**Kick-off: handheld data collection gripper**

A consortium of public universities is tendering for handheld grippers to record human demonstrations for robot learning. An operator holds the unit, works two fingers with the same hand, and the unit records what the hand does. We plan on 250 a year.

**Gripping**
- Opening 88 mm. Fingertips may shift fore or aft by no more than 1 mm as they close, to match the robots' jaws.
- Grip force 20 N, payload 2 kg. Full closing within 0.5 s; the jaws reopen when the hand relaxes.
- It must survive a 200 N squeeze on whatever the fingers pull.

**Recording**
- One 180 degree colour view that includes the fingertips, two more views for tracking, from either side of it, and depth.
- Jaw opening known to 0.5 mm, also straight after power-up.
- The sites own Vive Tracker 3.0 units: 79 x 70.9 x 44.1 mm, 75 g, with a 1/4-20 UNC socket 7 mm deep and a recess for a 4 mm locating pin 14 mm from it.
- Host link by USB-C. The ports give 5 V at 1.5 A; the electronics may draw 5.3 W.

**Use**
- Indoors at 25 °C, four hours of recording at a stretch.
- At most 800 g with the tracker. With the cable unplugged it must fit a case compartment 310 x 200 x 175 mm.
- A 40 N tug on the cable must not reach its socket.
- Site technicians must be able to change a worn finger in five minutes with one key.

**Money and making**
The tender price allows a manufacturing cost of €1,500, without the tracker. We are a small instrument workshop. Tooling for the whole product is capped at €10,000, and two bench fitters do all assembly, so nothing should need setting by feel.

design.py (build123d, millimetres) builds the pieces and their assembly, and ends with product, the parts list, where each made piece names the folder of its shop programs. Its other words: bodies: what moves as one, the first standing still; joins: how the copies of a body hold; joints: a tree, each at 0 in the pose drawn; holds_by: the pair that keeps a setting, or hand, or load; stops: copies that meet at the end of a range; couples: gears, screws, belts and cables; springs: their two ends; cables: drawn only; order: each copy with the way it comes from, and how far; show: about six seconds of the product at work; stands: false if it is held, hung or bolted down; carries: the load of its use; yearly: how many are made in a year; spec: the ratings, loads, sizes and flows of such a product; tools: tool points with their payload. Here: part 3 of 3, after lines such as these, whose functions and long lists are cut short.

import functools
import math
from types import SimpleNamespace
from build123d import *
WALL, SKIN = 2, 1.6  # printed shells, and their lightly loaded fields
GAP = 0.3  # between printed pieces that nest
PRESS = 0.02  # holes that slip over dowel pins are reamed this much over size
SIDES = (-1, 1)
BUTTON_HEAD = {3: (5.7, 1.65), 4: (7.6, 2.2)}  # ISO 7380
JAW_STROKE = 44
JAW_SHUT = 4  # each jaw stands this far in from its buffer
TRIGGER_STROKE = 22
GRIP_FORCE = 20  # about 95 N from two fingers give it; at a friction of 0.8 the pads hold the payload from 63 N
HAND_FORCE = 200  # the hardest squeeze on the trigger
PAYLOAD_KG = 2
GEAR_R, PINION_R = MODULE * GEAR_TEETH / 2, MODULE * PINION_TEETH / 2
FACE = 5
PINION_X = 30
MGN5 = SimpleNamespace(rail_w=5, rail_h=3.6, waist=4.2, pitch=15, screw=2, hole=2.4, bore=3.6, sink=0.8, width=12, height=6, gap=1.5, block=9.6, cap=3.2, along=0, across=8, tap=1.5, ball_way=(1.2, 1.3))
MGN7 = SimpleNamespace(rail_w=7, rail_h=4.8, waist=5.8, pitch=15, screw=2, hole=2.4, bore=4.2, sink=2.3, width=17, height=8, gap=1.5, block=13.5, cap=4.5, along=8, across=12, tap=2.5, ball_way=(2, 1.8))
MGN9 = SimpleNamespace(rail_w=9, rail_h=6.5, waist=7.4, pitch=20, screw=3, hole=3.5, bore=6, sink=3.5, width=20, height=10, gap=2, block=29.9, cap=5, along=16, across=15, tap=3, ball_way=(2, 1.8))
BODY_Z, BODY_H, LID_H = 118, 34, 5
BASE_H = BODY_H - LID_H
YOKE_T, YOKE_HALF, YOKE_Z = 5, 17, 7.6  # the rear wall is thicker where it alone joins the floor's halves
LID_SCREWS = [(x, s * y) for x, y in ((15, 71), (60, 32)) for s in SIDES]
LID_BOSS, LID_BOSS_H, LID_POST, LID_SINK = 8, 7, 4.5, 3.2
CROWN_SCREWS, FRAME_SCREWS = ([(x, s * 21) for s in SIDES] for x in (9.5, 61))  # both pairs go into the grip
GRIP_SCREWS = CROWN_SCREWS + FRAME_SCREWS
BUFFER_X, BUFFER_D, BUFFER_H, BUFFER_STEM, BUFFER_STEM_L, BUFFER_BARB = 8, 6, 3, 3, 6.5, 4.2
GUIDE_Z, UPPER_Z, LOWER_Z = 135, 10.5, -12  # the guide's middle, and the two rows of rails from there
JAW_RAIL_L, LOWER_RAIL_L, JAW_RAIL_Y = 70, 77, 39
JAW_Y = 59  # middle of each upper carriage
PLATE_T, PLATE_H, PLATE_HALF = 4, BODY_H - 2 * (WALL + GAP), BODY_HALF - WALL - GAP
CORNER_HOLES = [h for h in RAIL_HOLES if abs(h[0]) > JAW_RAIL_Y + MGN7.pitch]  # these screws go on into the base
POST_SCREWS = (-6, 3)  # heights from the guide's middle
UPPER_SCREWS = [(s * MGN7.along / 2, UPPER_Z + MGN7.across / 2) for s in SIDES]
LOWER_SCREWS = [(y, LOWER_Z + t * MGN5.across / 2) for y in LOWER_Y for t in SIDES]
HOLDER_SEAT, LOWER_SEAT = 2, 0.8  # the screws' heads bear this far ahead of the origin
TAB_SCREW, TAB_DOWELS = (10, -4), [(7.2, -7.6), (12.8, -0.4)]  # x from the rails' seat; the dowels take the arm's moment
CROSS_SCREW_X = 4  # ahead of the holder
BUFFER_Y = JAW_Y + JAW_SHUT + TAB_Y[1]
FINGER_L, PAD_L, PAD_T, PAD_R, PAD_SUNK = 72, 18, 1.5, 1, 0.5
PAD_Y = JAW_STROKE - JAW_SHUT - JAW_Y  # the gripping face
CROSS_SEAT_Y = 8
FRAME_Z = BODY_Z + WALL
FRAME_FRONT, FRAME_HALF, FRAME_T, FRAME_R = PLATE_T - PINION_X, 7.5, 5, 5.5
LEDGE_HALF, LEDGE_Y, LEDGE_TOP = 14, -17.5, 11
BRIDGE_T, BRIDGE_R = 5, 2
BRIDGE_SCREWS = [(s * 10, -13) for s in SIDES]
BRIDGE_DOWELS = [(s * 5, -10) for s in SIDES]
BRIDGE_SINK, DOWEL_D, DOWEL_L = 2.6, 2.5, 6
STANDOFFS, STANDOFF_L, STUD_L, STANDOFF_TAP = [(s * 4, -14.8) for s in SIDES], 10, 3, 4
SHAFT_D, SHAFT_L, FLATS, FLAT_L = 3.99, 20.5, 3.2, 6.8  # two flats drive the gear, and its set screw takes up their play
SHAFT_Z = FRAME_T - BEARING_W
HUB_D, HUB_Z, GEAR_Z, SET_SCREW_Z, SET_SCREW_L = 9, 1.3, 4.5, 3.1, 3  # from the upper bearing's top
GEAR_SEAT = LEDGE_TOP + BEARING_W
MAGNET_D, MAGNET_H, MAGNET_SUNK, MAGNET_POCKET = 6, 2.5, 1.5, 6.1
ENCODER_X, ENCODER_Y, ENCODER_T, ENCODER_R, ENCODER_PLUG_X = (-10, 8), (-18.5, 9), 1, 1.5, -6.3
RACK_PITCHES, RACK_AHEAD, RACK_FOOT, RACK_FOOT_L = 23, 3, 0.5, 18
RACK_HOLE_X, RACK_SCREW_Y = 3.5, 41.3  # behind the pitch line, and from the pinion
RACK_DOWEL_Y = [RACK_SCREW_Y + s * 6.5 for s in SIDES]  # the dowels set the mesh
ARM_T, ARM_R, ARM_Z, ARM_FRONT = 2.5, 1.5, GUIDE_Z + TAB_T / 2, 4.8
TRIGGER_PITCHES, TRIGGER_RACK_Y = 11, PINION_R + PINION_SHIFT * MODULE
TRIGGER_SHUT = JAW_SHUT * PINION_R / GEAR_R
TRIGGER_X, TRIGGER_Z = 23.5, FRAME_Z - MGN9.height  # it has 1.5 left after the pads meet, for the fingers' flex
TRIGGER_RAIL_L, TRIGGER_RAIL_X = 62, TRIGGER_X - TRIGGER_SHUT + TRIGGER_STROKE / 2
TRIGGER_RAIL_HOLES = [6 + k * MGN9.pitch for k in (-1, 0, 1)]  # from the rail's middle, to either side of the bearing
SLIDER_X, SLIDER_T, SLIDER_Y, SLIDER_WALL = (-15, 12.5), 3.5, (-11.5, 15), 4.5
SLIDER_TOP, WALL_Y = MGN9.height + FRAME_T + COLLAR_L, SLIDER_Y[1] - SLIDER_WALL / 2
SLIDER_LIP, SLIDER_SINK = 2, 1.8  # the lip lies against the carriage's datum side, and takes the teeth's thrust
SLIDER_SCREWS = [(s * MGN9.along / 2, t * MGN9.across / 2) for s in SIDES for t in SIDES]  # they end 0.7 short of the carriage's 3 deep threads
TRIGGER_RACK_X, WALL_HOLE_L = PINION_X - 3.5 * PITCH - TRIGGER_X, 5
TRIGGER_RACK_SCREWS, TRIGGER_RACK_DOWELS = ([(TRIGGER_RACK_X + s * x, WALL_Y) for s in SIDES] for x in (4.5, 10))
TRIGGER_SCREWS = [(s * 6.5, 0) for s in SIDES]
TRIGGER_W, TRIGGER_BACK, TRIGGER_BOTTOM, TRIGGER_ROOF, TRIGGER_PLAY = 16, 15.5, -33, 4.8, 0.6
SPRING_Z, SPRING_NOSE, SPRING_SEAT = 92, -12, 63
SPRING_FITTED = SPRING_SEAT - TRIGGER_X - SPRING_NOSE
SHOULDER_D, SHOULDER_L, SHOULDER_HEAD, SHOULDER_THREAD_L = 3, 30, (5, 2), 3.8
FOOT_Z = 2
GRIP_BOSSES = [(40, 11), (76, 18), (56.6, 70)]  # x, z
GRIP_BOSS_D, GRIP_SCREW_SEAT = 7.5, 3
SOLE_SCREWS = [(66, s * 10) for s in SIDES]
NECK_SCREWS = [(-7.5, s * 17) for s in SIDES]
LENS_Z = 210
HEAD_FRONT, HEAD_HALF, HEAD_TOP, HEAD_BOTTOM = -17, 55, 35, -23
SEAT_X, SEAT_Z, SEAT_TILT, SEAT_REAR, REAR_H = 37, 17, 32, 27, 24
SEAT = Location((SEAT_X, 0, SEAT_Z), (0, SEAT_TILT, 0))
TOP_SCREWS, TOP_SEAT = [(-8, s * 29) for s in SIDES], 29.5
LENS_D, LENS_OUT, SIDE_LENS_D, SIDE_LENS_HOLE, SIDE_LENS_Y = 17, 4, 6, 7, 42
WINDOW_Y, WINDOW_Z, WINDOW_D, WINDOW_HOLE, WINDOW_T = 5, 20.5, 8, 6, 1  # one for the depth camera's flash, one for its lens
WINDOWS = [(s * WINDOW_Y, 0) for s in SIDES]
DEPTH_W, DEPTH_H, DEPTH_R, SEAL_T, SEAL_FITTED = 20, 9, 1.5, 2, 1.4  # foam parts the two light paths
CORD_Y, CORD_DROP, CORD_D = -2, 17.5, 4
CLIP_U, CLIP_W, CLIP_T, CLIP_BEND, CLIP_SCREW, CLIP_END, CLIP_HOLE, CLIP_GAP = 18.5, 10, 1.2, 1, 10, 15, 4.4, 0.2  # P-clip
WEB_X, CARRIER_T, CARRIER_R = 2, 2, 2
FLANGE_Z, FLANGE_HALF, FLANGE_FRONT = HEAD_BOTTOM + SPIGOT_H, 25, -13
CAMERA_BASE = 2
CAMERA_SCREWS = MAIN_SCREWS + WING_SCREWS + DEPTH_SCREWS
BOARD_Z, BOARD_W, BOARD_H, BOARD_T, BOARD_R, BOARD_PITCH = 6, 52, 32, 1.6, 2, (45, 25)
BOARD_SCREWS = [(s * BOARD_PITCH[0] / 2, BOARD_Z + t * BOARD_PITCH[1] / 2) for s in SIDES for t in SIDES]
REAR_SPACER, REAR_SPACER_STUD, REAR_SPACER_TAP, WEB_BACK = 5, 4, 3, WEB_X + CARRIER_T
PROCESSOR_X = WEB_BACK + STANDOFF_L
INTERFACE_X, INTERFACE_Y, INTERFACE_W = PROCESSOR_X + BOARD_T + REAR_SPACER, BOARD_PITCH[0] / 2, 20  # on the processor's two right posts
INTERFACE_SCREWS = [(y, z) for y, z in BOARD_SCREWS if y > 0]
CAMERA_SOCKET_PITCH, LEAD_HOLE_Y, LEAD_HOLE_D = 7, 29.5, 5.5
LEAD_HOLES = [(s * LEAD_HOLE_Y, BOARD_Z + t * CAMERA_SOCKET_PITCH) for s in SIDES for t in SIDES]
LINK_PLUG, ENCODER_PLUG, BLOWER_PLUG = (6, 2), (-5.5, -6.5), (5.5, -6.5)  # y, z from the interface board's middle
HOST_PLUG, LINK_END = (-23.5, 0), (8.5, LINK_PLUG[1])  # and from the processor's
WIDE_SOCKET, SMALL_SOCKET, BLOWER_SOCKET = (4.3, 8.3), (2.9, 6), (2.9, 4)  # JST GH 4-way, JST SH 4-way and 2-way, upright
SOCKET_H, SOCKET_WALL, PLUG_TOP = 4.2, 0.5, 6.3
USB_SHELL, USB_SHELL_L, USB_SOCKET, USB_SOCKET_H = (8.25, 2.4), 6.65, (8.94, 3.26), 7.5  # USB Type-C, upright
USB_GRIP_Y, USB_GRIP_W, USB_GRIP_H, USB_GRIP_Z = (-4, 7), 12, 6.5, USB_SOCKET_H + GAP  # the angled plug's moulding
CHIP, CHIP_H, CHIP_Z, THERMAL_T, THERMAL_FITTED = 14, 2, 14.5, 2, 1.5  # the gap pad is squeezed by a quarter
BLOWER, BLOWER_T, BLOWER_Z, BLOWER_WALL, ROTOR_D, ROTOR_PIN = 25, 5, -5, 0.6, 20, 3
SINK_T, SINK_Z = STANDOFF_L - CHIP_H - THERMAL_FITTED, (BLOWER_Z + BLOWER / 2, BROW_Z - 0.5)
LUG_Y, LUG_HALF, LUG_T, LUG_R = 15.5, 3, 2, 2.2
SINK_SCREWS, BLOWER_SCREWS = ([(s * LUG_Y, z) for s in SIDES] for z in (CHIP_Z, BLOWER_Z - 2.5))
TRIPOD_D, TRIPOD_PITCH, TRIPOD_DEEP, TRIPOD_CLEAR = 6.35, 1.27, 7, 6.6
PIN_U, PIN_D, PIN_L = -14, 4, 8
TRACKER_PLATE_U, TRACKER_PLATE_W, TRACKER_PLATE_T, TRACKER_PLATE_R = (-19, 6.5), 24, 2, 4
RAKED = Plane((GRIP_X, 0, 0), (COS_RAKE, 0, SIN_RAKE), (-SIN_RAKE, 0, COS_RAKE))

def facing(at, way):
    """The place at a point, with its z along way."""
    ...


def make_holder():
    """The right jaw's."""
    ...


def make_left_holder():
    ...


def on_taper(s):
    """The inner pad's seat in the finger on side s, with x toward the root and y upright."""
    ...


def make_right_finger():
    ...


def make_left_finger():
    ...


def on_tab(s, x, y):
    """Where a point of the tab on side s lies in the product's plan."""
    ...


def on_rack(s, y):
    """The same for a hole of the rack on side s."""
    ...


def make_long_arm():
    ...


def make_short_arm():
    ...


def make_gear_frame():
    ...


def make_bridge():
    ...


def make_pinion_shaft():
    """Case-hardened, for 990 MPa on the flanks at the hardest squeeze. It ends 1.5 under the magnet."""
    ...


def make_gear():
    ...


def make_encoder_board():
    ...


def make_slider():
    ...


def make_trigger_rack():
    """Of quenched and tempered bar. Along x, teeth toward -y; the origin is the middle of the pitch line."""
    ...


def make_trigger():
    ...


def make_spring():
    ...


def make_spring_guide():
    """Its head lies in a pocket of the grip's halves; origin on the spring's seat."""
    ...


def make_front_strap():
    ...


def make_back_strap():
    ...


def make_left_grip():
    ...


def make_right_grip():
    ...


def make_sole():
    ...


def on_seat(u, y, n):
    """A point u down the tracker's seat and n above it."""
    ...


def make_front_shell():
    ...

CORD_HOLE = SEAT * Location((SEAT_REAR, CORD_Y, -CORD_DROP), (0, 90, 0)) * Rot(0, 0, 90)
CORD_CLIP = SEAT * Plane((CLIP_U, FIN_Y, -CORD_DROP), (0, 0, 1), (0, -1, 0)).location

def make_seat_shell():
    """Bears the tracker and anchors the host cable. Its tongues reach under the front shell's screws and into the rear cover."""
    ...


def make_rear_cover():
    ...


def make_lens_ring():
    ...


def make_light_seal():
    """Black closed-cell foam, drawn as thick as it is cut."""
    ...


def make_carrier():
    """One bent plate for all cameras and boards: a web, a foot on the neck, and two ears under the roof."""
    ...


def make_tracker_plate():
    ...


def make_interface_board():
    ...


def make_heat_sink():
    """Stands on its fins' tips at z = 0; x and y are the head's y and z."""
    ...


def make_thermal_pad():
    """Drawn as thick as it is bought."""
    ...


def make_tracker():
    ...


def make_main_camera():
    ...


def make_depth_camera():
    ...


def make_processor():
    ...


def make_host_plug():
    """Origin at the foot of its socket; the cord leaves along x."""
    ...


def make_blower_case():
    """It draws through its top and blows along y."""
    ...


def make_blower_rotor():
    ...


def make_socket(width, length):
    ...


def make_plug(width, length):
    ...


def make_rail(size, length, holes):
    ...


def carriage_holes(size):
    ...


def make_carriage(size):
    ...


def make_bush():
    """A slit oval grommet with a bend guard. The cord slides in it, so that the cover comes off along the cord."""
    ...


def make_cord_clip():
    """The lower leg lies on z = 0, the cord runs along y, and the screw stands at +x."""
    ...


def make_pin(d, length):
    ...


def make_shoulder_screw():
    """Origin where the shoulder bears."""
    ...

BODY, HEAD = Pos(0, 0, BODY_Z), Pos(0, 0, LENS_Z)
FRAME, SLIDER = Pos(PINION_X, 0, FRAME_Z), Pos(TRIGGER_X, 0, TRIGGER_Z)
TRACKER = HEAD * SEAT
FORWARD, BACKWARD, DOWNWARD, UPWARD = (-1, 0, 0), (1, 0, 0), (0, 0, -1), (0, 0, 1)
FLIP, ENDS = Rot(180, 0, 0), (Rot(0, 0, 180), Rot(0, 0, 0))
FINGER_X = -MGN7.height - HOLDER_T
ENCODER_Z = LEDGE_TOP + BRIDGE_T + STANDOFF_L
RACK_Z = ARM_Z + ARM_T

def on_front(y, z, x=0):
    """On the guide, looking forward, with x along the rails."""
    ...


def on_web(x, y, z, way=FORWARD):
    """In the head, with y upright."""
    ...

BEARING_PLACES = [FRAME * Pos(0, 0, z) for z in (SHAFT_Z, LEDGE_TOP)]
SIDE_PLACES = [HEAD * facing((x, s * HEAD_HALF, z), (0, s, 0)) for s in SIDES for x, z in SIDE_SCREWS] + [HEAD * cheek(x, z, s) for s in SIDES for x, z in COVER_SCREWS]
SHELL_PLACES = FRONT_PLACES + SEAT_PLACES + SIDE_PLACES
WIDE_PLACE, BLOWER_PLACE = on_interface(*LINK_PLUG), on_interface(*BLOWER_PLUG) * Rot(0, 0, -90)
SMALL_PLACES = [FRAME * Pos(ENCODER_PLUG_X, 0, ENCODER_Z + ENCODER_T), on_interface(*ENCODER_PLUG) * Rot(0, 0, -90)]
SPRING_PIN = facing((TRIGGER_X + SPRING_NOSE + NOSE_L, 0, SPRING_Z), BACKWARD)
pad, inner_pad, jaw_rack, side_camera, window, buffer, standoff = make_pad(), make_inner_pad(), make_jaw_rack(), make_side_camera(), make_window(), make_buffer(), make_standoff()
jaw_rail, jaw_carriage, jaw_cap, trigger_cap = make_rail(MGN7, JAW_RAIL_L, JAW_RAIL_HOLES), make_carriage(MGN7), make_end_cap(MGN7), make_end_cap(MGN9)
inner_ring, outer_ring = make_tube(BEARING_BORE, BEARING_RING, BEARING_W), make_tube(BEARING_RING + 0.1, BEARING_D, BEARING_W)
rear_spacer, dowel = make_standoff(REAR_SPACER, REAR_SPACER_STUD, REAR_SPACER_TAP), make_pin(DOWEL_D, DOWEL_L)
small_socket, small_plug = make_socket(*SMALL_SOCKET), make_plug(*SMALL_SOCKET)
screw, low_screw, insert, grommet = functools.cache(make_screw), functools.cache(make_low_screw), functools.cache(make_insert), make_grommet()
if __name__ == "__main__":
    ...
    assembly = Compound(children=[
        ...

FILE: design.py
        *[on_front(y, z, PLATE_T) * insert(2) for y, z in CORNER_HOLES],  # Corner insert
        *[on_front(0, z) * screw(3, 10, "sunk") for z in POST_SCREWS],  # Post screw
        *[facing((BUFFER_X, s * (BUFFER_Y + BUFFER_H), GUIDE_Z), (0, -s, 0)) * buffer for s in SIDES],  # Buffer
        *[BODY * Pos(x, y, BASE_H) * insert(3) for x, y in LID_SCREWS],  # Lid insert
        *[BODY * Pos(x, y, BODY_H - LID_SINK) * screw(3, 6) for x, y in LID_SCREWS],  # Lid screw
        Pos(-MGN7.height, -JAW_Y, GUIDE_Z) * make_left_holder(),  # Left finger holder-1
        Pos(-MGN7.height, JAW_Y, GUIDE_Z) * make_holder(),  # Finger holder-1
        *[on_front(s * (JAW_Y + y), z, -MGN7.height - seat) * screw(2, 4) for s in SIDES for holes, seat in ((UPPER_SCREWS, HOLDER_SEAT), (LOWER_SCREWS, LOWER_SEAT)) for y, z in holes],  # Holder screw
        Pos(FINGER_X, -JAW_Y, GUIDE_Z) * make_left_finger(),  # Left finger-1
        Pos(FINGER_X, JAW_Y, GUIDE_Z) * make_right_finger(),  # Right finger-1
        *[Location((FINGER_X, s * (JAW_Y + PAD_Y) + PAD_T * (s > 0), GUIDE_Z), (90, 0, 0)) * pad for s in SIDES],  # Pad
        *[Pos(FINGER_X, s * JAW_Y, GUIDE_Z) * on_taper(s).location * inner_pad for s in SIDES],  # Inner pad
        *[facing((FINGER_X - CROSS_SCREW_X, s * (JAW_Y + CROSS_SEAT_Y), GUIDE_Z), (0, s, 0)) * screw(3, 18) for s in SIDES],  # Finger screw
        Pos(0, 0, ARM_Z) * make_short_arm(),  # Short arm-1
        Pos(0, 0, ARM_Z) * make_long_arm(),  # Long arm-1
        *[Pos(*on_tab(s, *at), RACK_Z - DOWEL_L) * dowel for s in SIDES for at in TAB_DOWELS],  # Arm dowel
        *[Pos(*on_tab(s, *TAB_SCREW), RACK_Z) * screw(2.5, 5) for s in SIDES],  # Arm screw
        *[Location((PINION_X + s * GEAR_R, 0, RACK_Z), (0, 0, -s * 90)) * jaw_rack for s in SIDES],  # Jaw rack
        *[Pos(*on_rack(s, y), ARM_Z) * dowel for s in SIDES for y in RACK_DOWEL_Y],  # Rack dowel
        *[Pos(*on_rack(s, RACK_SCREW_Y), RACK_Z + RACK_FOOT + FACE) * screw(2.5, 8) for s in SIDES],  # Rack screw
        FRAME * make_gear_frame(),  # Gear frame-1
        FRAME * Pos(0, 0, LEDGE_TOP) * make_bridge(),  # Bridge-1
        *[FRAME * Pos(x, y, LEDGE_TOP - DOWEL_L / 2) * dowel for x, y in BRIDGE_DOWELS],  # Bridge dowel
        *[FRAME * Pos(x, y, LEDGE_TOP + BRIDGE_T - BRIDGE_SINK) * screw(2.5, 8) for x, y in BRIDGE_SCREWS],  # Bridge screw
        *[place * outer_ring for place in BEARING_PLACES],  # Bearing outer ring
        *[place * inner_ring for place in BEARING_PLACES],  # Bearing inner ring
        FRAME * Pos(0, 0, SHAFT_Z) * make_pinion_shaft(),  # Pinion shaft-1
        FRAME * Pos(0, 0, GEAR_SEAT) * make_gear(),  # Gear-1
        FRAME * facing((0, (FLATS - PRESS) / 2 + SET_SCREW_L, GEAR_SEAT + SET_SCREW_Z), (0, 1, 0)) * screw(2, SET_SCREW_L, "set"),  # Set screw-1
        FRAME * Pos(0, 0, GEAR_SEAT + GEAR_Z + FACE - MAGNET_SUNK) * make_pin(MAGNET_D, MAGNET_H),  # Magnet-1
        *[FRAME * Pos(x, y, LEDGE_TOP + BRIDGE_T) * standoff for x, y in STANDOFFS],  # Standoff
        FRAME * Pos(0, 0, ENCODER_Z) * make_encoder_board(),  # Encoder board-1
        *[FRAME * Pos(x, y, ENCODER_Z + ENCODER_T) * screw(2, 4) for x, y in STANDOFFS],  # Encoder screw
        Pos(TRIGGER_RAIL_X, 0, FRAME_Z) * FLIP * make_rail(MGN9, TRIGGER_RAIL_L, TRIGGER_RAIL_HOLES),  # Trigger rail-1
        Pos(TRIGGER_X, 0, FRAME_Z) * FLIP * make_carriage(MGN9),  # Trigger carriage-1
        *[Pos(TRIGGER_X, 0, FRAME_Z) * FLIP * end * Pos(MGN9.block / 2, 0, 0) * trigger_cap for end in ENDS],  # Trigger carriage cap
        *[Pos(TRIGGER_RAIL_X + x, 0, FRAME_Z + MGN9.sink - MGN9.rail_h) * FLIP * screw(3, 8) for x in TRIGGER_RAIL_HOLES],  # Trigger rail screw
        SLIDER * make_slider(),  # Slider-1
        *[SLIDER * Pos(x, y, SLIDER_SINK - SLIDER_T) * FLIP * screw(3, 4, BUTTON_HEAD[3]) for x, y in SLIDER_SCREWS],  # Slider screw
        *[SLIDER * Pos(x, y, SLIDER_TOP - DOWEL_L / 2) * dowel for x, y in TRIGGER_RACK_DOWELS],  # Slider dowel
        SLIDER * Pos(TRIGGER_RACK_X, TRIGGER_RACK_Y, SLIDER_TOP) * make_trigger_rack(),  # Trigger rack-1
        *[SLIDER * Pos(x, y, SLIDER_TOP + FACE) * screw(2, 8) for x, y in TRIGGER_RACK_SCREWS],  # Trigger rack screw
        SLIDER * make_trigger(),  # Trigger-1
        *[SLIDER * Pos(x, y, -SLIDER_T - TRIGGER_ROOF) * FLIP * screw(3, 8) for x, y in TRIGGER_SCREWS],  # Trigger screw
        facing((SPRING_SEAT, 0, SPRING_Z), FORWARD) * make_spring(),  # Return spring-1
        facing((SPRING_SEAT, 0, SPRING_Z), FORWARD) * make_spring_guide(),  # Spring guide-1
        SPRING_PIN * insert(2),  # Spring insert-1
        SPRING_PIN * make_shoulder_screw(),  # Spring screw-1
        Pos() * make_left_grip(),  # Left grip-1
        Pos() * make_right_grip(),  # Right grip-1
        *[facing((x, GRIP_SCREW_SEAT, z), (0, 1, 0)) * screw(2.9, 13, (5.5, 2.4)) for x, z in GRIP_BOSSES],  # Grip screw
        *[Pos(x, y, BODY_Z) * insert(3) for x, y in GRIP_SCREWS],  # Crown insert
        *[Pos(x, y, FRAME_Z) * screw(3, 6) for x, y in CROWN_SCREWS],  # Crown screw
        *[Pos(x, y, FRAME_Z + FRAME_T) * screw(3, 12) for x, y in FRAME_SCREWS],  # Frame screw
        RAKED.location * make_front_strap(),  # Front strap-1
        RAKED.location * make_back_strap(),  # Back strap-1
        Pos() * make_sole(),  # Sole-1
        *[Pos(x, y, FOOT_Z) * FLIP * insert(2.5) for x, y in SOLE_SCREWS],  # Sole insert
        *[Pos(x, y, 0) * FLIP * screw(2.5, 6, "sunk") for x, y in SOLE_SCREWS],  # Sole screw
        HEAD * make_carrier(),  # Sensor carrier-1
        *[HEAD * Pos(x, y, FLANGE_Z) * insert(3) for x, y in NECK_SCREWS],  # Neck insert
        *[HEAD * Pos(x, y, FLANGE_Z + CARRIER_T) * screw(3, 6) for x, y in NECK_SCREWS],  # Neck screw
        *[on_web(WEB_X, y, z, BACKWARD) * grommet for y, z in LEAD_HOLES],  # Grommet
        on_web(WEB_X, 0, 0) * make_main_camera(),  # Main fisheye-1
        *[on_web(WEB_X, s * SIDE_LENS_Y, 0) * side_camera for s in SIDES],  # Side fisheye
        on_web(WEB_X, 0, WINDOW_Z) * make_depth_camera(),  # Depth camera-1
        on_web(HEAD_FRONT + WALL + SEAL_FITTED, 0, WINDOW_Z) * make_light_seal(),  # Light seal-1
        *[on_web(WEB_X - CAMERA_BASE, y, z) * screw(2, 4) for y, z in CAMERA_SCREWS],  # Camera screw
        on_web(WEB_BACK, 0, 0, BACKWARD) * make_heat_sink(),  # Heat sink-1
        on_web(WEB_BACK, 0, BLOWER_Z, BACKWARD) * make_blower_case(),  # Blower case-1
        on_web(WEB_BACK, 0, BLOWER_Z, BACKWARD) * make_blower_rotor(),  # Blower rotor-1
        *[on_web(WEB_BACK + LUG_T, y, z, BACKWARD) * screw(2, 4) for y, z in SINK_SCREWS + BLOWER_SCREWS],  # Cooler screw
        on_web(WEB_BACK + SINK_T, 0, CHIP_Z, BACKWARD) * make_thermal_pad(),  # Thermal pad-1
        *[on_web(WEB_BACK, y, z, BACKWARD) * standoff for y, z in BOARD_SCREWS],  # Front spacer
        on_web(PROCESSOR_X, 0, BOARD_Z, BACKWARD) * make_processor(),  # Vision processor-1
        *[on_web(PROCESSOR_X + BOARD_T, y, z, BACKWARD) * rear_spacer for y, z in INTERFACE_SCREWS],  # Rear spacer
        on_web(INTERFACE_X, INTERFACE_Y, BOARD_Z, BACKWARD) * make_interface_board(),  # Interface board-1
        *[on_web((INTERFACE_X if y > 0 else PROCESSOR_X) + BOARD_T, y, z, BACKWARD) * screw(2, 4) for y, z in BOARD_SCREWS],  # Board screw
        WIDE_PLACE * make_socket(*WIDE_SOCKET),  # Wide socket-1
        WIDE_PLACE * make_plug(*WIDE_SOCKET),  # Wide plug-1
        BLOWER_PLACE * make_socket(*BLOWER_SOCKET),  # Blower socket-1
        BLOWER_PLACE * make_plug(*BLOWER_SOCKET),  # Blower plug-1
        *[place * small_socket for place in SMALL_PLACES],  # Small socket
        *[place * small_plug for place in SMALL_PLACES],  # Small plug
        on_web(PROCESSOR_X + BOARD_T, HOST_PLUG[0], BOARD_Z + HOST_PLUG[1], BACKWARD) * make_host_plug(),  # Host plug-1
        HEAD * make_front_shell(),  # Front shell-1
        HEAD * make_seat_shell(),  # Seat shell-1
        HEAD * make_rear_cover(),  # Rear cover-1
        on_web(HEAD_FRONT, 0, 0) * make_lens_ring(),  # Lens ring-1
        *[on_web(HEAD_FRONT + WINDOW_T, y, WINDOW_Z) * window for y, _ in WINDOWS],  # Depth window
        *[place * Pos(0, 0, -WALL) * insert(2) for place in SHELL_PLACES],  # Shell insert
        *[place * screw(2, 5, "sunk") for place in SHELL_PLACES],  # Shell screw
        *[HEAD * Pos(x, y, TOP_SEAT) * screw(2, 6) for x, y in TOP_SCREWS],  # Top screw
        HEAD * CORD_HOLE * make_bush(),  # Strain relief-1
        HEAD * CORD_CLIP * make_cord_clip(),  # Cord clip-1
        HEAD * CORD_CLIP * Pos(CLIP_SCREW, 0, 0) * insert(4),  # Clip insert-1
        HEAD * CORD_CLIP * Pos(CLIP_SCREW, 0, 2 * CLIP_T + CLIP_GAP) * screw(4, 6, BUTTON_HEAD[4]),  # Clip screw-1
        TRACKER * make_tracker(),  # Tracker-1
        TRACKER * Pos(0, 0, -WALL - TRACKER_PLATE_T) * make_tracker_plate(),  # Tracker plate-1
        TRACKER * Pos(PIN_U, 0, -WALL - TRACKER_PLATE_T) * make_pin(PIN_D, PIN_L),  # Tracker pin-1
        TRACKER * Pos(0, 0, -WALL - TRACKER_PLATE_T) * FLIP * screw(TRIPOD_D, 9.5, (11, 3.4)),  # Tracker screw-1
    ])


def copies(name, last, first=1):
    return [f"{name}-{k}" for k in range(first, last + 1)]


def put(what, way=None, travel=20, **more):
    return {"put": [what] if isinstance(what, str) else what, **({"from": list(way), "travel": travel} if way else {}), **more}


def group(name, *steps):
    return {"group": name, "steps": list(steps)}


def made(folder, material, finish, **more):
    return {"folder": folder, "material": material, "finish": finish, **more}


def bought(name, material, finish, grams, **more):
    return {"bought": name, "material": material, "finish": finish, "grams": grams, **more}


def thread(male, d, pitch, start, end):
    return {"male": male, "d": d, "pitch": pitch, "from": list(start), "to": list(end)}


def carriage_threads(size, pitch):
    return [thread(False, size.screw, pitch, (x, y, size.height), (x, y, size.height - size.tap)) for x, y in carriage_holes(size)]


def hexagon_standoff(length, stud, tap, grams):
    threads = [thread(True, 2, 0.4, (0, 0, 0), (0, 0, -stud)), thread(False, 2, 0.4, (0, 0, length), (0, 0, length - tap))]
    return bought(f"male-female hexagon standoff M2 x {length} + {stud}, 4 across flats, aluminium", "aluminium 6061-T6", "aluminium", grams, threads=threads)


def on_side(k, name, each=1):
    """The copies of the left (k = 1) or the right jaw."""
    return copies(name, k * each, (k - 1) * each + 1)


def carriages(k):
    """Each of a jaw's three carriages with its caps, the inner lower one before the outer."""
    return [on_side(n, f"{row} carriage") + on_side(n, f"{row} carriage cap", 2) for row, n in (("Jaw", k), ("Lower", 2 * k - 1), ("Lower", 2 * k))]


def jaw(k, *own):
    """What moves with a jaw."""
    counts = {"Holder screw": 6, "Pad": 1, "Inner pad": 1, "Finger screw": 1, "Arm dowel": 2, "Arm screw": 1, "Jaw rack": 1, "Rack dowel": 2, "Rack screw": 1}
    return [*own, *sum(carriages(k), []), *[c for name, each in counts.items() for c in on_side(k, name, each)]]


def lead(d, finish, *points):
    return {"d": d, "finish": finish, "through": [["frame", list(at), list(way)] for at, way in points]}


def way_of(place):
    return tuple(place.z_axis.direction)


def link_core(above, colour):
    """One of four wires side by side, from the interface board over its inner edge to the processor."""
    z, start, turn = BOARD_MID + LINK_PLUG[1] + above, INTERFACE_Y + LINK_PLUG[0], 4
    return lead(1, f"{colour} rubber", ((PLUG_X, start, z), BACKWARD), ((PLUG_X + turn, start - turn, z), (0, -1, 0)), ((PLUG_X + turn, LINK_END[0] + turn, z), (0, -1, 0)), ((PLUG_X, LINK_END[0], z), FORWARD), ((PROCESSOR_X + BOARD_T + 3, LINK_END[0], z), FORWARD))


def from_below(y, z):
    """The end of a wire that comes up from under the boards to a plug of the interface board."""
    y, z, turn = INTERFACE_Y + y, BOARD_MID + z, 4
    return [((PLUG_X - 2, y, z - 13), BACKWARD), ((PLUG_X + turn, y, z - turn - 2), UPWARD), ((PLUG_X, y, z), FORWARD)]


def blower_core(apart, colour):
    """Supply or return, from the blower's side."""
    z = LENS_Z - 13.5
    return lead(0.8, f"{colour} rubber", ((WEB_BACK + BLOWER_T / 2 - apart, BLOWER / 2, z), (0, 1, 0)), ((15, 24 + apart, z), (1, 0.7, 0)), *from_below(BLOWER_PLUG[0] + apart, BLOWER_PLUG[1]))


def encoder_core(y, colour):
    """One of four wires side by side, from the encoder board up the neck and under the head's boards. Its loop lets the lid lift to the plug.
    The lead is wired pin 1 to pin 1, and makes half a twist above the encoder's plug."""
    start = FRAME_Z + ENCODER_Z + ENCODER_T + PLUG_TOP
    twist = [((PINION_X + ENCODER_PLUG_X, -y, start), UPWARD), ((21 + y, 0, 162 + y), (-1, 0, 1))]
    loop = [((14, y, 166), FORWARD), ((7, y + 1.5, 159), DOWNWARD), ((13, y + 3.5, 153), BACKWARD), ((19, y + 5, 159), UPWARD), ((9, y + 4, 174), (-1, 0, 1.3))]
    return lead(0.8, f"{colour} rubber", *twist, *loop, ((3, y + 5, 185), UPWARD), ((8, y + 5.5, 190.8), BACKWARD), ((17, y + 12, 193.5), (1, 1, 0.5)), *from_below(ENCODER_PLUG[0] + y, ENCODER_PLUG[1]))


def camera_leads(s, t, *start):
    """Supply and data side by side, from a camera through the carrier to the processor's socket on side s, low (t = -1) or high."""
    z = LENS_Z + BOARD_Z + t * CAMERA_SOCKET_PITCH
    route = [*start, ((WEB_X + 1, s * LEAD_HOLE_Y, z), BACKWARD), ((PROCESSOR_X + 3, s * BOARD_W / 2, z), (0, -s, 0))]
    return [lead(0.8, f"{colour} rubber", *[((x, y, z + apart), way) for (x, y, z), way in route]) for colour, apart in (("black", -0.7), ("grey", 0.7))]


SHELL, GREEN, BLACK_METAL, BLACK_STEEL = "#303239 paint", "#4c9a68 rubber", "#2a2b30 anodised", "blackened steel"
HARD_COAT = "grey anodised aluminium"  # teeth and the racks' posts are hard anodised, and run in PTFE grease
JAW_GUIDE = f"profile rail and carriage miniature 7, standard, {JAW_RAIL_L} long, 0.98 kN"
LOWER_GUIDE = f"profile rail and two carriages miniature 5, standard, {LOWER_RAIL_L} long, 0.54 kN"
TRIGGER_GUIDE = f"profile rail and carriage miniature 9, long, {TRIGGER_RAIL_L} long, 2.55 kN"
MICRO_BLOWER = f"radial blower {BLOWER} x {BLOWER} x {BLOWER_T}, fan 5 V 0.4 W, 0.25 l/s"
NORMAL, SLOPE = way_of(SEAT), tuple(SEAT.x_axis.direction)
UNDER = tuple(-v for v in NORMAL)
PLUG_X, BOARD_MID = INTERFACE_X + BOARD_T + PLUG_TOP, LENS_Z + BOARD_Z
CORD_START = (PROCESSOR_X + BOARD_T + USB_GRIP_Z + USB_GRIP_H / 2, HOST_PLUG[0] + USB_GRIP_Y[1], BOARD_MID + HOST_PLUG[1])
TIP = (FINGER_X - FINGER_L + PAD_L / 2, 0, GUIDE_Z + 2)
JAW_RANGE = [-JAW_SHUT, JAW_STROKE - JAW_SHUT]
PER_DEGREE = math.radians(GEAR_R)

product = {
    "name": "Handheld data collection gripper",
    "yearly": 250,
    "pieces": {
        "Base": made("base", "PA12", SHELL),
        "Lid with neck": made("lid", "PA12", SHELL),
        "Front shell": made("front_shell", "PA12", SHELL),
        "Seat shell": made("seat_shell", "PA12", SHELL),
        "Rear cover": made("rear_cover", "PA12", SHELL),
        "Left grip": made("left_grip", "PA12", SHELL),
        "Right grip": made("right_grip", "PA12", SHELL),
        "Sole": made("sole", "PA12", SHELL),
        "Trigger": made("trigger", "PA12", SHELL),
        "Left finger": made("left_finger", "PA12", SHELL),
        "Right finger": made("right_finger", "PA12", SHELL),
        "Front strap": made("front_strap", "rubber NBR", GREEN),
        "Back strap": made("back_strap", "rubber NBR", GREEN),
        "Pad": made("pad", "rubber NR", "#25272b rubber"),
        "Inner pad": made("inner_pad", "rubber NR", "#25272b rubber"),
        "Light seal": made("light_seal", "foam", "black rubber"),
        "Thermal pad": bought(f"soft self-adhesive thermal gap pad {CHIP} x {CHIP} x {THERMAL_T}, 5 W/mK", "rubber", "#8fa3b8 rubber", 1),
        "Heat sink": made("heat_sink", "aluminium 6061-T6", "aluminium"),
        "Rail plate": made("rail_plate", "aluminium 6061-T6", BLACK_METAL),
        "Finger holder": made("holder", "aluminium 6061-T6", BLACK_METAL),
        "Left finger holder": made("left_holder", "aluminium 6061-T6", BLACK_METAL),
        "Gear frame": made("gear_frame", "aluminium 6061-T6", HARD_COAT),
        "Bridge": made("bridge", "aluminium 6061-T6", "aluminium"),
        "Slider": made("slider", "aluminium 6061-T6", "aluminium"),
        "Long arm": made("long_arm", "aluminium 6061-T6", "aluminium"),
        "Short arm": made("short_arm", "aluminium 6061-T6", "aluminium"),
        "Jaw rack": made("jaw_rack", "aluminium 7075-T6", HARD_COAT),
        "Trigger rack": made("trigger_rack", "alloy steel 42CrMo4", BLACK_STEEL),
        "Pinion shaft": made("pinion_shaft", "case-hardening steel 16MnCr5", BLACK_STEEL),
        "Gear": made("gear", "aluminium 7075-T6", HARD_COAT),
        "Return spring": made("spring", "spring steel", "steel"),
        "Spring guide": made("spring_guide", "acetal (POM)", "white plastic"),
        "Sensor carrier": made("carrier", "aluminium 5052-H32", BLACK_METAL),
        "Tracker plate": made("tracker_plate", "aluminium 5052-H32", "aluminium"),
        "Lens ring": made("lens_ring", "aluminium 6061-T6", BLACK_METAL),
        "Depth window": made("window", "acrylic", "#202126 plastic"),  # black, clear to infrared
        "Encoder board": made("encoder_board", "FR4", "green plastic"),
        "Interface board": made("interface_board", "FR4", "green plastic"),
        "Jaw rail": bought(JAW_GUIDE, "bearing steel", "ground steel", 15.4),
        "Jaw carriage": bought(JAW_GUIDE, "bearing steel", "ground steel", 9, threads=carriage_threads(MGN7, 0.4)),
        "Jaw carriage cap": bought(JAW_GUIDE, "acetal (POM)", "#232427 plastic", 0.5),
        "Lower rail": bought(LOWER_GUIDE, "bearing steel", "ground steel", 9.3),
        "Lower carriage": bought(LOWER_GUIDE, "bearing steel", "ground steel", 3, threads=carriage_threads(MGN5, 0.4)),
        "Lower carriage cap": bought(LOWER_GUIDE, "acetal (POM)", "#232427 plastic", 0.2),
        "Trigger carriage cap": bought(TRIGGER_GUIDE, "acetal (POM)", "#232427 plastic", 1),
        "Trigger rail": bought(TRIGGER_GUIDE, "bearing steel", "ground steel", 23.6),
        "Trigger carriage": bought(TRIGGER_GUIDE, "bearing steel", "ground steel", 24, threads=carriage_threads(MGN9, 0.5)),
        "Bearing inner ring": {"bought": "BEARING 684"},
        "Bearing outer ring": {"bought": "BEARING 684"},
        "Magnet": {"bought": "MAGNET 6x2.5"},  # magnetised across its diameter
        "Tracker": bought("Vive Tracker 3.0, infrared pose tracker with its own cell and radio", "PC-ABS", "#26272b plastic", 75, threads=[thread(False, TRIPOD_D, TRIPOD_PITCH, (0, 0, 0), (0, 0, TRIPOD_DEEP))]),
        "Main fisheye": bought("colour camera module with M12 fisheye lens, 180 degrees, 3.3 V 0.5 W", "glass", "#101114 plastic", 12),
        "Side fisheye": bought("tracking camera module with fisheye lens, 3.3 V 0.2 W", "glass", "#101114 plastic", 3),
        "Depth camera": bought("time-of-flight depth camera module, 940 nm, 3.3 V 0.8 W", "glass", "#101114 plastic", 5),
        "Vision processor": bought("visual-inertial processor module with IMU, 4 camera inputs, USB 3 on a Type-C socket with fuse and ESD diodes, 5 V 3 W", "FR4", "#1d3f73 plastic", 14),
        "Host plug": bought("USB-C cable with a right-angle plug, shielded, 5 Gbit/s, 3 A, cord 4", "PVC", "black plastic", 2),  # the plug's own weight
        "Blower case": bought(MICRO_BLOWER, "PBT-GF30", "black plastic", 2.5),
        "Blower rotor": bought(MICRO_BLOWER, "PBT-GF30", "black plastic", 1.2),
        "Wide socket": bought("JST GH socket BM04B-GHS-TBT, 4-way, 1 A a pin", "PA6", "#e8e0c8 plastic", 0.2),
        "Wide plug": bought("JST GH plug GHR-04V-S, 4-way, 1 A a pin", "PA6", "white plastic", 0.1),
        "Blower socket": bought("JST SH socket BM02B-SRSS-TB, 2-way, 1 A a pin", "PA6", "#e8e0c8 plastic", 0.06),
        "Blower plug": bought("JST SH plug SHR-02V-S, 2-way, 1 A a pin", "PA6", "white plastic", 0.04),
        "Small socket": bought("JST SH socket BM04B-SRSS-TB, 4-way, 1 A a pin", "PA6", "#e8e0c8 plastic", 0.1),
        "Small plug": bought("JST SH plug SHR-04V-S, 4-way, 1 A a pin", "PA6", "white plastic", 0.05),
        "Strain relief": bought("slit oval rubber grommet with bend guard, hole 13.5 x 7.5, panel 2, cord 4", "rubber", "black rubber", 0.7),
        "Cord clip": bought("nylon P-clip 3.5 mm, 10 wide, M4, black", "PA6", "black plastic", 0.55, flexible=True),
        "Grommet": bought("rubber grommet, hole 5.5, panel 2, bore 3.5", "rubber", "black rubber", 0.12),
        "Buffer": bought("push-in rubber bumper 6 x 3, barbed stem 3 for a wall of 6.5", "rubber", "black rubber", 0.18),
        "Standoff": hexagon_standoff(STANDOFF_L, STUD_L, STANDOFF_TAP, 0.37),
        "Front spacer": hexagon_standoff(STANDOFF_L, STUD_L, STANDOFF_TAP, 0.37),
        "Rear spacer": hexagon_standoff(REAR_SPACER, REAR_SPACER_STUD, REAR_SPACER_TAP, 0.2),
        "Spring screw": bought(f"shoulder screw {SHOULDER_D} x {SHOULDER_L}, M2", "stainless steel 303", "stainless steel", 2, threads=[thread(True, 2, 0.4, (0, 0, 0), (0, 0, -SHOULDER_THREAD_L))]),
        **{name: bought(f"miniature pan head screw M2 x {length}, head 3 x 0.6", "steel", BLACK_STEEL, grams, threads=[thread(True, 2, 0.4, (0, 0, 0), (0, 0, -length))]) for name, length, grams in (("Lower rail screw", 6, 0.15), ("Lower corner screw", 10, 0.23))},
        "Tracker screw": bought("button head screw 1/4-20 UNC x 3/8", "steel", BLACK_STEEL, 3.5, threads=[thread(True, TRIPOD_D, TRIPOD_PITCH, (0, 0, 0), (0, 0, -9.5))]),
        "Tracker pin": {"bought": "ISO2338 4x8"},
        **{name: {"bought": "ISO2338 2.5x6"} for name in ("Bridge dowel", "Arm dowel", "Rack dowel", "Slider dowel")},
        # Every screw that goes into machined metal or a carriage gets medium threadlocker.
        "Set screw": {"bought": "ISO4026 M2x3"},
        "Finger screw": {"bought": "ISO4762 M3x18", "finish": "stainless steel"},
        **{name: {"bought": size, "finish": BLACK_STEEL} for size, names in {
            "ISO4762 M2x4": ["Holder screw", "Encoder screw", "Camera screw", "Cooler screw", "Board screw"],
            "ISO4762 M2x5": ["Rail screw"],
            "ISO4762 M2x6": ["Top screw"],
            "ISO4762 M2x8": ["Trigger rack screw"],
            "ISO4762 M2x10": ["Corner screw"],
            "ISO4762 M2.5x5": ["Arm screw"],
            "ISO4762 M2.5x8": ["Bridge screw", "Rack screw"],
            "ISO4762 M3x6": ["Lid screw", "Crown screw", "Neck screw"],
            "ISO4762 M3x8": ["Trigger screw", "Trigger rail screw"],
            "ISO4762 M3x12": ["Frame screw"],
            "ISO10642 M2x5": ["Shell screw"],
            "ISO10642 M2.5x6": ["Sole screw"],
            "ISO10642 M3x10": ["Post screw"],
            "ISO7380 M3x4": ["Slider screw"],
            "ISO7380 M4x6": ["Clip screw"],
            "TAPPING 2.9x13": ["Grip screw"]}.items() for name in names},
        **{name: {"bought": size} for size, names in {
            "INSERT M2x3": ["Corner insert", "Shell insert", "Spring insert"],
            "INSERT M2.5x4": ["Sole insert"],
            "INSERT M3x4": ["Lid insert", "Crown insert", "Neck insert"],
            "INSERT M4x4": ["Clip insert"]}.items() for name in names},
    },
    "bodies": {
        "frame": ["Base-1"],
        "trigger": ["Trigger-1", "Slider-1", "Trigger carriage-1", *copies("Trigger carriage cap", 2), "Trigger rack-1", *copies("Slider screw", 4), *copies("Slider dowel", 2), *copies("Trigger rack screw", 2), *copies("Trigger screw", 2), "Spring insert-1", "Spring screw-1"],
        "pinion": ["Pinion shaft-1", "Gear-1", "Set screw-1", "Magnet-1", *copies("Bearing inner ring", 2)],
        "left jaw": jaw(1, "Left finger-1", "Left finger holder-1", "Short arm-1"),
        "right jaw": jaw(2, "Right finger-1", "Finger holder-1", "Long arm-1"),
        "rotor": ["Blower rotor-1"],
    },

    "joins": [
        *[[c, "Base-1", "press"] for c in copies("Lid insert", 4) + copies("Corner insert", 4)],
        *[[c, "Lid with neck-1", "press"] for c in copies("Neck insert", 2) + copies("Shell insert", 2)],
        *[[c, "Front shell-1", "press"] for c in copies("Shell insert", 4, 3)], ["Spring insert-1", "Trigger-1", "press"],
        *[[c, "Seat shell-1", "press"] for c in copies("Shell insert", len(SHELL_PLACES), 5) + ["Clip insert-1"]],
        *[[c, "Left grip-1", "press"] for c in ("Crown insert-1", "Crown insert-3", "Sole insert-1")],
        *[[c, "Right grip-1", "press"] for c in ("Crown insert-2", "Crown insert-4", "Sole insert-2")],
        *[[c, "Gear frame-1", "press"] for c in copies("Bridge dowel", 2) + ["Bearing outer ring-1"]],
        ["Bearing outer ring-2", "Bridge-1", "press"], *[[c, "Slider-1", "press"] for c in copies("Slider dowel", 2)],
        *[[c, link, "press"] for k, link in enumerate(("Short arm-1", "Long arm-1"), 1) for c in on_side(k, "Arm dowel", 2) + on_side(k, "Rack dowel", 2)],
        *[[f"{row} carriage cap-{k}", f"{row} carriage-{(k + 1) // 2}", "press"] for row, caps in (("Jaw", 4), ("Lower", 8)) for k in range(1, caps + 1)],
        *[[c, "Trigger carriage-1", "press"] for c in copies("Trigger carriage cap", 2)],
        ["Magnet-1", "Gear-1", "glue"], ["Thermal pad-1", "Heat sink-1", "glue"], ["Light seal-1", "Depth camera-1", "glue"],
        *[[f"{pad}-{k}", finger, "glue"] for pad in ("Pad", "Inner pad") for k, finger in enumerate(("Left finger-1", "Right finger-1"), 1)],
        *[[strap, half, "glue"] for strap in ("Front strap-1", "Back strap-1") for half in ("Left grip-1", "Right grip-1")],  # on tape that peels off to open the grip
        *[[c, "Front shell-1", "glue"] for c in ["Lens ring-1", *copies("Depth window", 2)]],
        ["Tracker pin-1", "Tracker plate-1", "press"],
        ["Strain relief-1", "Rear cover-1", "snap"], *[[c, "Sensor carrier-1", "snap"] for c in copies("Grommet", 4)], *[[c, "Base-1", "snap"] for c in copies("Buffer", 2)],
        ["Small socket-1", "Encoder board-1", "solder"],
        *[[c, "Interface board-1", "solder"] for c in ("Wide socket-1", "Blower socket-1", "Small socket-2")],
        *[[f"{size} plug-{k}", f"{size} socket-{k}", "press"] for size, k in (("Wide", 1), ("Blower", 1), ("Small", 1), ("Small", 2))],
        ["Host plug-1", "Vision processor-1", "press"],
    ],
    "joints": [
        {"name": "trigger", "type": "slide", "on": "frame", "moves": "trigger", "at": [TRIGGER_X, 0, TRIGGER_Z], "axis": [1, 0, 0], "range": [-TRIGGER_SHUT, TRIGGER_STROKE - TRIGGER_SHUT], "holds_by": "posed"},
        {"name": "pinion", "type": "hinge", "on": "frame", "moves": "pinion", "at": [PINION_X, 0, FRAME_Z + LEDGE_TOP], "axis": [0, 0, -1], "range": [v / PER_DEGREE for v in JAW_RANGE]},
        {"name": "left jaw", "type": "slide", "on": "frame", "moves": "left jaw", "at": [-MGN7.height, -JAW_Y, GUIDE_Z], "axis": [0, 1, 0], "range": JAW_RANGE},
        {"name": "right jaw", "type": "slide", "on": "frame", "moves": "right jaw", "at": [-MGN7.height, JAW_Y, GUIDE_Z], "axis": [0, -1, 0], "range": JAW_RANGE},
        {"name": "blower", "type": "hinge", "on": "frame", "moves": "rotor", "at": [WEB_BACK + BLOWER_T / 2, 0, LENS_Z + BLOWER_Z], "axis": [1, 0, 0]},
    ],
    "couples": [
        {"follows": "pinion", "drive": "trigger", "ratio": 1 / math.radians(PINION_R), "between": ["Pinion shaft-1", "Trigger rack-1"]},
        {"follows": "left jaw", "drive": "pinion", "ratio": PER_DEGREE, "between": ["Jaw rack-1", "Gear-1"]},
        {"follows": "right jaw", "drive": "pinion", "ratio": PER_DEGREE, "between": ["Jaw rack-2", "Gear-1"]},
    ],
    "stops": [
        {"joint": "trigger", "at": -TRIGGER_SHUT, "between": ["Left finger holder-1", "Buffer-1"]},
        {"joint": "trigger", "at": TRIGGER_STROKE - TRIGGER_SHUT, "between": ["Pad-1", "Pad-2"]},
    ],
    "springs": [{"copy": "Return spring-1", "from": ["frame", [SPRING_SEAT, 0, SPRING_Z]], "to": ["trigger", [SPRING_SEAT - SPRING_FITTED, 0, SPRING_Z]]}],
    # Supply and signals. There is no drive motor, brake or stop button: the hand works the jaws.
    # 5 V, 1.05 A: from a USB port of 1.5 A or more by the host cable, whose shielded plug sits in the vision processor's own
    #   socket, behind its fuse and ESD diodes. USB 3 crosses no other board or plug. Processor and cameras take 4.7 W.
    # 5 V, 0.11 A: from the processor by the link lead to J1 of the interface board, through its 0.5 A resettable fuse,
    #   and from J2 by two wires to the blower (80 mA), which runs whenever the host cable is live.
    # 3.3 V, 30 mA: from the interface board's regulator to its controller, and from J3 by the encoder lead (supply,
    #   return and I2C), down the neck to the angle chip. The controller sends the opening to the processor on the link lead.
    #   The encoder lead has the same pins at both ends: 1 SDA green, 2 SCL yellow, 3 ground black, 4 supply red.
    # Each of the four cameras has supply and data by two micro-coaxial bundles from the processor.
    # The tracker runs on its own cell and reports by radio.
    "cables": [
        # The host cable goes on to a straight USB-C plug, over which the cover is threaded; drawn cut off
        lead(CORD_D, "black rubber", (CORD_START, (0, 1, 0)), *[((HEAD * Pos(on_seat(u, CORD_Y, -CORD_DROP))).position, SLOPE) for u in (CLIP_U - CLIP_W / 2, SEAT_REAR + 8)], ((77, -3, 185.5), (1, -0.1, -0.4)), ((112, -7, 171), (1, -0.05, -0.4)), ((155, -8, 157), (1, 0, -0.33)), ((195, -8, 143), (1, 0, -0.38))),
        *[link_core(1.25 * (1.5 - k), colour) for k, colour in enumerate(("red", "blue", "black", "black"))],
        blower_core(-0.5, "red"), blower_core(0.5, "black"),
        *[encoder_core(k - 1.5, colour) for k, colour in enumerate(("green", "yellow", "black", "red"))],
        *[strand for s in SIDES for strand in camera_leads(s, -1, ((-3, s * (SIDE_LENS_Y - 5), LENS_Z - 1), (0, -s, 0)))],
        *camera_leads(-1, 1, ((-3, -8, LENS_Z + 5), (0, -1, 0)), ((-4, -22, LENS_Z + 12), (0, -1, 0.3))),
        *camera_leads(1, 1, ((-6, DEPTH_W / 2, LENS_Z + WINDOW_Z), (0, 1, 0)), ((-5, 23, LENS_Z + 16), (0, 1, -0.7))),
    ],
    "order": [
        put("Base-1"),
        put(copies("Lid insert", 4), UPWARD), put(copies("Corner insert", 4), FORWARD),
        *[put(f"Buffer-{k}", path=[[0, -s * 14, 0], [0, 0, 25]]) for k, s in enumerate(SIDES, 1)],
        group("gearbox",
              put("Gear frame-1"),
              put(copies("Bridge dowel", 2), UPWARD), put(["Bearing outer ring-1", "Bearing inner ring-1"], UPWARD),
              put("Trigger rail-1", DOWNWARD), put(copies("Trigger rail screw", 3), DOWNWARD), put(["Trigger carriage-1", *copies("Trigger carriage cap", 2)], FORWARD, 50),
              group("slider", put("Slider-1"), put(copies("Slider dowel", 2), UPWARD)), put("@slider", DOWNWARD, 30), put(copies("Slider screw", 4), DOWNWARD),
              put("Pinion shaft-1", UPWARD), put("Trigger rack-1", UPWARD), put(copies("Trigger rack screw", 2), UPWARD),
              group("bridge", put("Bridge-1"), put(["Bearing outer ring-2", "Bearing inner ring-2"], DOWNWARD)),
              put("@bridge", UPWARD), put(copies("Bridge screw", 2), UPWARD),
              put("Gear-1", UPWARD), put("Set screw-1", (0, 1, 0)), put("Magnet-1", UPWARD), put(copies("Standoff", 2), UPWARD),
              put("Rail plate-1", FORWARD), put(copies("Post screw", 2), FORWARD)),
        put("@gearbox", path=[[-YOKE_T, 0, 0], [0, 0, 50]]),
        put(copies("Jaw rail", 2) + copies("Lower rail", 2), FORWARD),
        put(copies("Rail screw", 8) + copies("Corner screw", 2) + copies("Lower rail screw", 8) + copies("Lower corner screw", 2), FORWARD),
        *[put(unit, (0, s, 0), 40) for k, s in enumerate(SIDES, 1) for unit in carriages(k)],
        put(["Left finger holder-1", "Finger holder-1"], FORWARD, 30), put(copies("Holder screw", 12), FORWARD),
        *[group(name, put(link), put(on_side(k, "Arm dowel", 2), DOWNWARD), put(on_side(k, "Rack dowel", 2), UPWARD)) for k, name, link in ((1, "left arm", "Short arm-1"), (2, "right arm", "Long arm-1"))],
        put("@left arm", UPWARD), put("@right arm", UPWARD), put(copies("Arm screw", 2), UPWARD),
        put(copies("Jaw rack", 2), UPWARD), put(copies("Rack screw", 2), UPWARD),
        group("encoder", put("Encoder board-1"), put("Small socket-1", UPWARD)),
        put("@encoder", UPWARD), put(copies("Encoder screw", 2), UPWARD), put("Small plug-1", UPWARD),
        group("trigger", put("Trigger-1"), put("Spring insert-1", BACKWARD, 35)),
        put("@trigger", DOWNWARD), put(copies("Trigger screw", 2), DOWNWARD, 40),
        put("Return spring-1", BACKWARD, 40), put("Spring guide-1", BACKWARD, 40), put("Spring screw-1", BACKWARD, 65),
        group("left half", put("Left grip-1"), put(["Crown insert-1", "Crown insert-3"], UPWARD), put("Sole insert-1", DOWNWARD)),
        group("right half", put("Right grip-1"), put(["Crown insert-2", "Crown insert-4"], UPWARD), put("Sole insert-2", DOWNWARD)),
        put("@left half", (0, -1, 0), 90), put("@right half", (0, 1, 0), 90),
        put(copies("Grip screw", 3), (0, 1, 0), 35), put(copies("Crown screw", 2) + copies("Frame screw", 2), UPWARD, 40),
        put("Sole-1", DOWNWARD), put(copies("Sole screw", 2), DOWNWARD),
        put("Front strap-1", tuple(-RAKED.x_dir), 30), put("Back strap-1", tuple(RAKED.x_dir), 30),
        group("lid", put("Lid with neck-1"), put(copies("Neck insert", 2), UPWARD), put(copies("Shell insert", 2), FORWARD)),
        put("@lid", UPWARD), put(copies("Lid screw", 4), UPWARD),
        put("Sensor carrier-1", UPWARD), put(copies("Neck screw", 2), UPWARD, 50), put(copies("Grommet", 4), BACKWARD),
        put(["Main fisheye-1", "Depth camera-1", *copies("Side fisheye", 2)], FORWARD, 30), put(copies("Camera screw", 8), FORWARD, 30),
        put("Light seal-1", FORWARD), put("Heat sink-1", BACKWARD), put(["Blower case-1", "Blower rotor-1"], BACKWARD), put(copies("Cooler screw", 4), BACKWARD),
        put(["Thermal pad-1", *copies("Front spacer", 4)], BACKWARD), put("Vision processor-1", BACKWARD), put(copies("Board screw", 2) + copies("Rear spacer", 2), BACKWARD),
        group("interface", put("Interface board-1"), put(["Wide socket-1", "Blower socket-1", "Small socket-2"], BACKWARD)),
        put("@interface", BACKWARD), put(copies("Board screw", 4, 3), BACKWARD), put(["Wide plug-1", "Blower plug-1", "Small plug-2"], BACKWARD),
        group("seat",
              put("Seat shell-1"), *[put(f"Shell insert-{k}", way_of(place)) for k, place in enumerate(SIDE_PLACES, 5)], put("Clip insert-1", (0, -1, 0)),
              group("tracker plate", put("Tracker plate-1"), put("Tracker pin-1", NORMAL)),
              put("@tracker plate", UNDER, 40), put("Tracker-1", NORMAL), put("Tracker screw-1", UNDER, 40)),
        put("@seat", BACKWARD, 50),
        group("front", put("Front shell-1"), put(["Lens ring-1", *copies("Depth window", 2)], FORWARD), put(copies("Shell insert", 4, 3), NORMAL)),
        put("@front", FORWARD, 50), put(copies("Top screw", 2), UPWARD),
        put("Host plug-1", path=[[USB_SHELL_L + GAP, 0, 0], [0, 0, -25]]), put("Cord clip-1", (0, -1, 0), 40), put("Clip screw-1", (0, -1, 0), 40),
        group("cover", put("Rear cover-1"), put("Strain relief-1", SLOPE)),
        put("@cover", SLOPE, 25),
        *[put(f"Shell screw-{k}", way_of(place)) for k, place in enumerate(SHELL_PLACES, 1)],
        put(["Left finger-1", "Right finger-1"], FORWARD),
        *[step for k, s in enumerate(SIDES, 1) for step in (put(f"Finger screw-{k}", (0, s, 0), 25), put([f"Pad-{k}", f"Inner pad-{k}"], (0, -s, 0)))],
    ],
    "show": [
        {"move": {"trigger": -TRIGGER_SHUT}, "seconds": 0.5},
        {"move": {"trigger": TRIGGER_STROKE - TRIGGER_SHUT}, "seconds": 1.5},
        {"move": {"trigger": -TRIGGER_SHUT}, "seconds": 1.2},
        {"move": {"trigger": TRIGGER_STROKE / 2}, "seconds": 1.2},
        {"move": {"trigger": TRIGGER_STROKE / 2}, "seconds": 0.6},
        {"move": {"trigger": 0}, "seconds": 1},
    ],
    "tools": [{"on": "Left finger-1", "at": list(TIP), "payload_kg": PAYLOAD_KG}],
    "carries": [{"on": ["Left finger-1", "Right finger-1"], "newtons": 10 * PAYLOAD_KG}],
    "stands": False,
    "spec": {
        "grams": 635,
        "volts": 5, "watts": 5.3,
        "work": [{"drive": "trigger", "by": "hand", "out": "left jaw", "travel": JAW_STROKE, "newtons": GRIP_FORCE}],
        "loads": [{"on": finger, "newtons": GRIP_FORCE, "way": [0, s, 0], "at": [TIP[0], s * (JAW_Y + PAD_Y + PAD_T), TIP[2]]} for finger, s in (("Left finger-1", -1), ("Right finger-1", 1))] + [{"joint": "trigger", "newtons": HAND_FORCE}],
    },
}
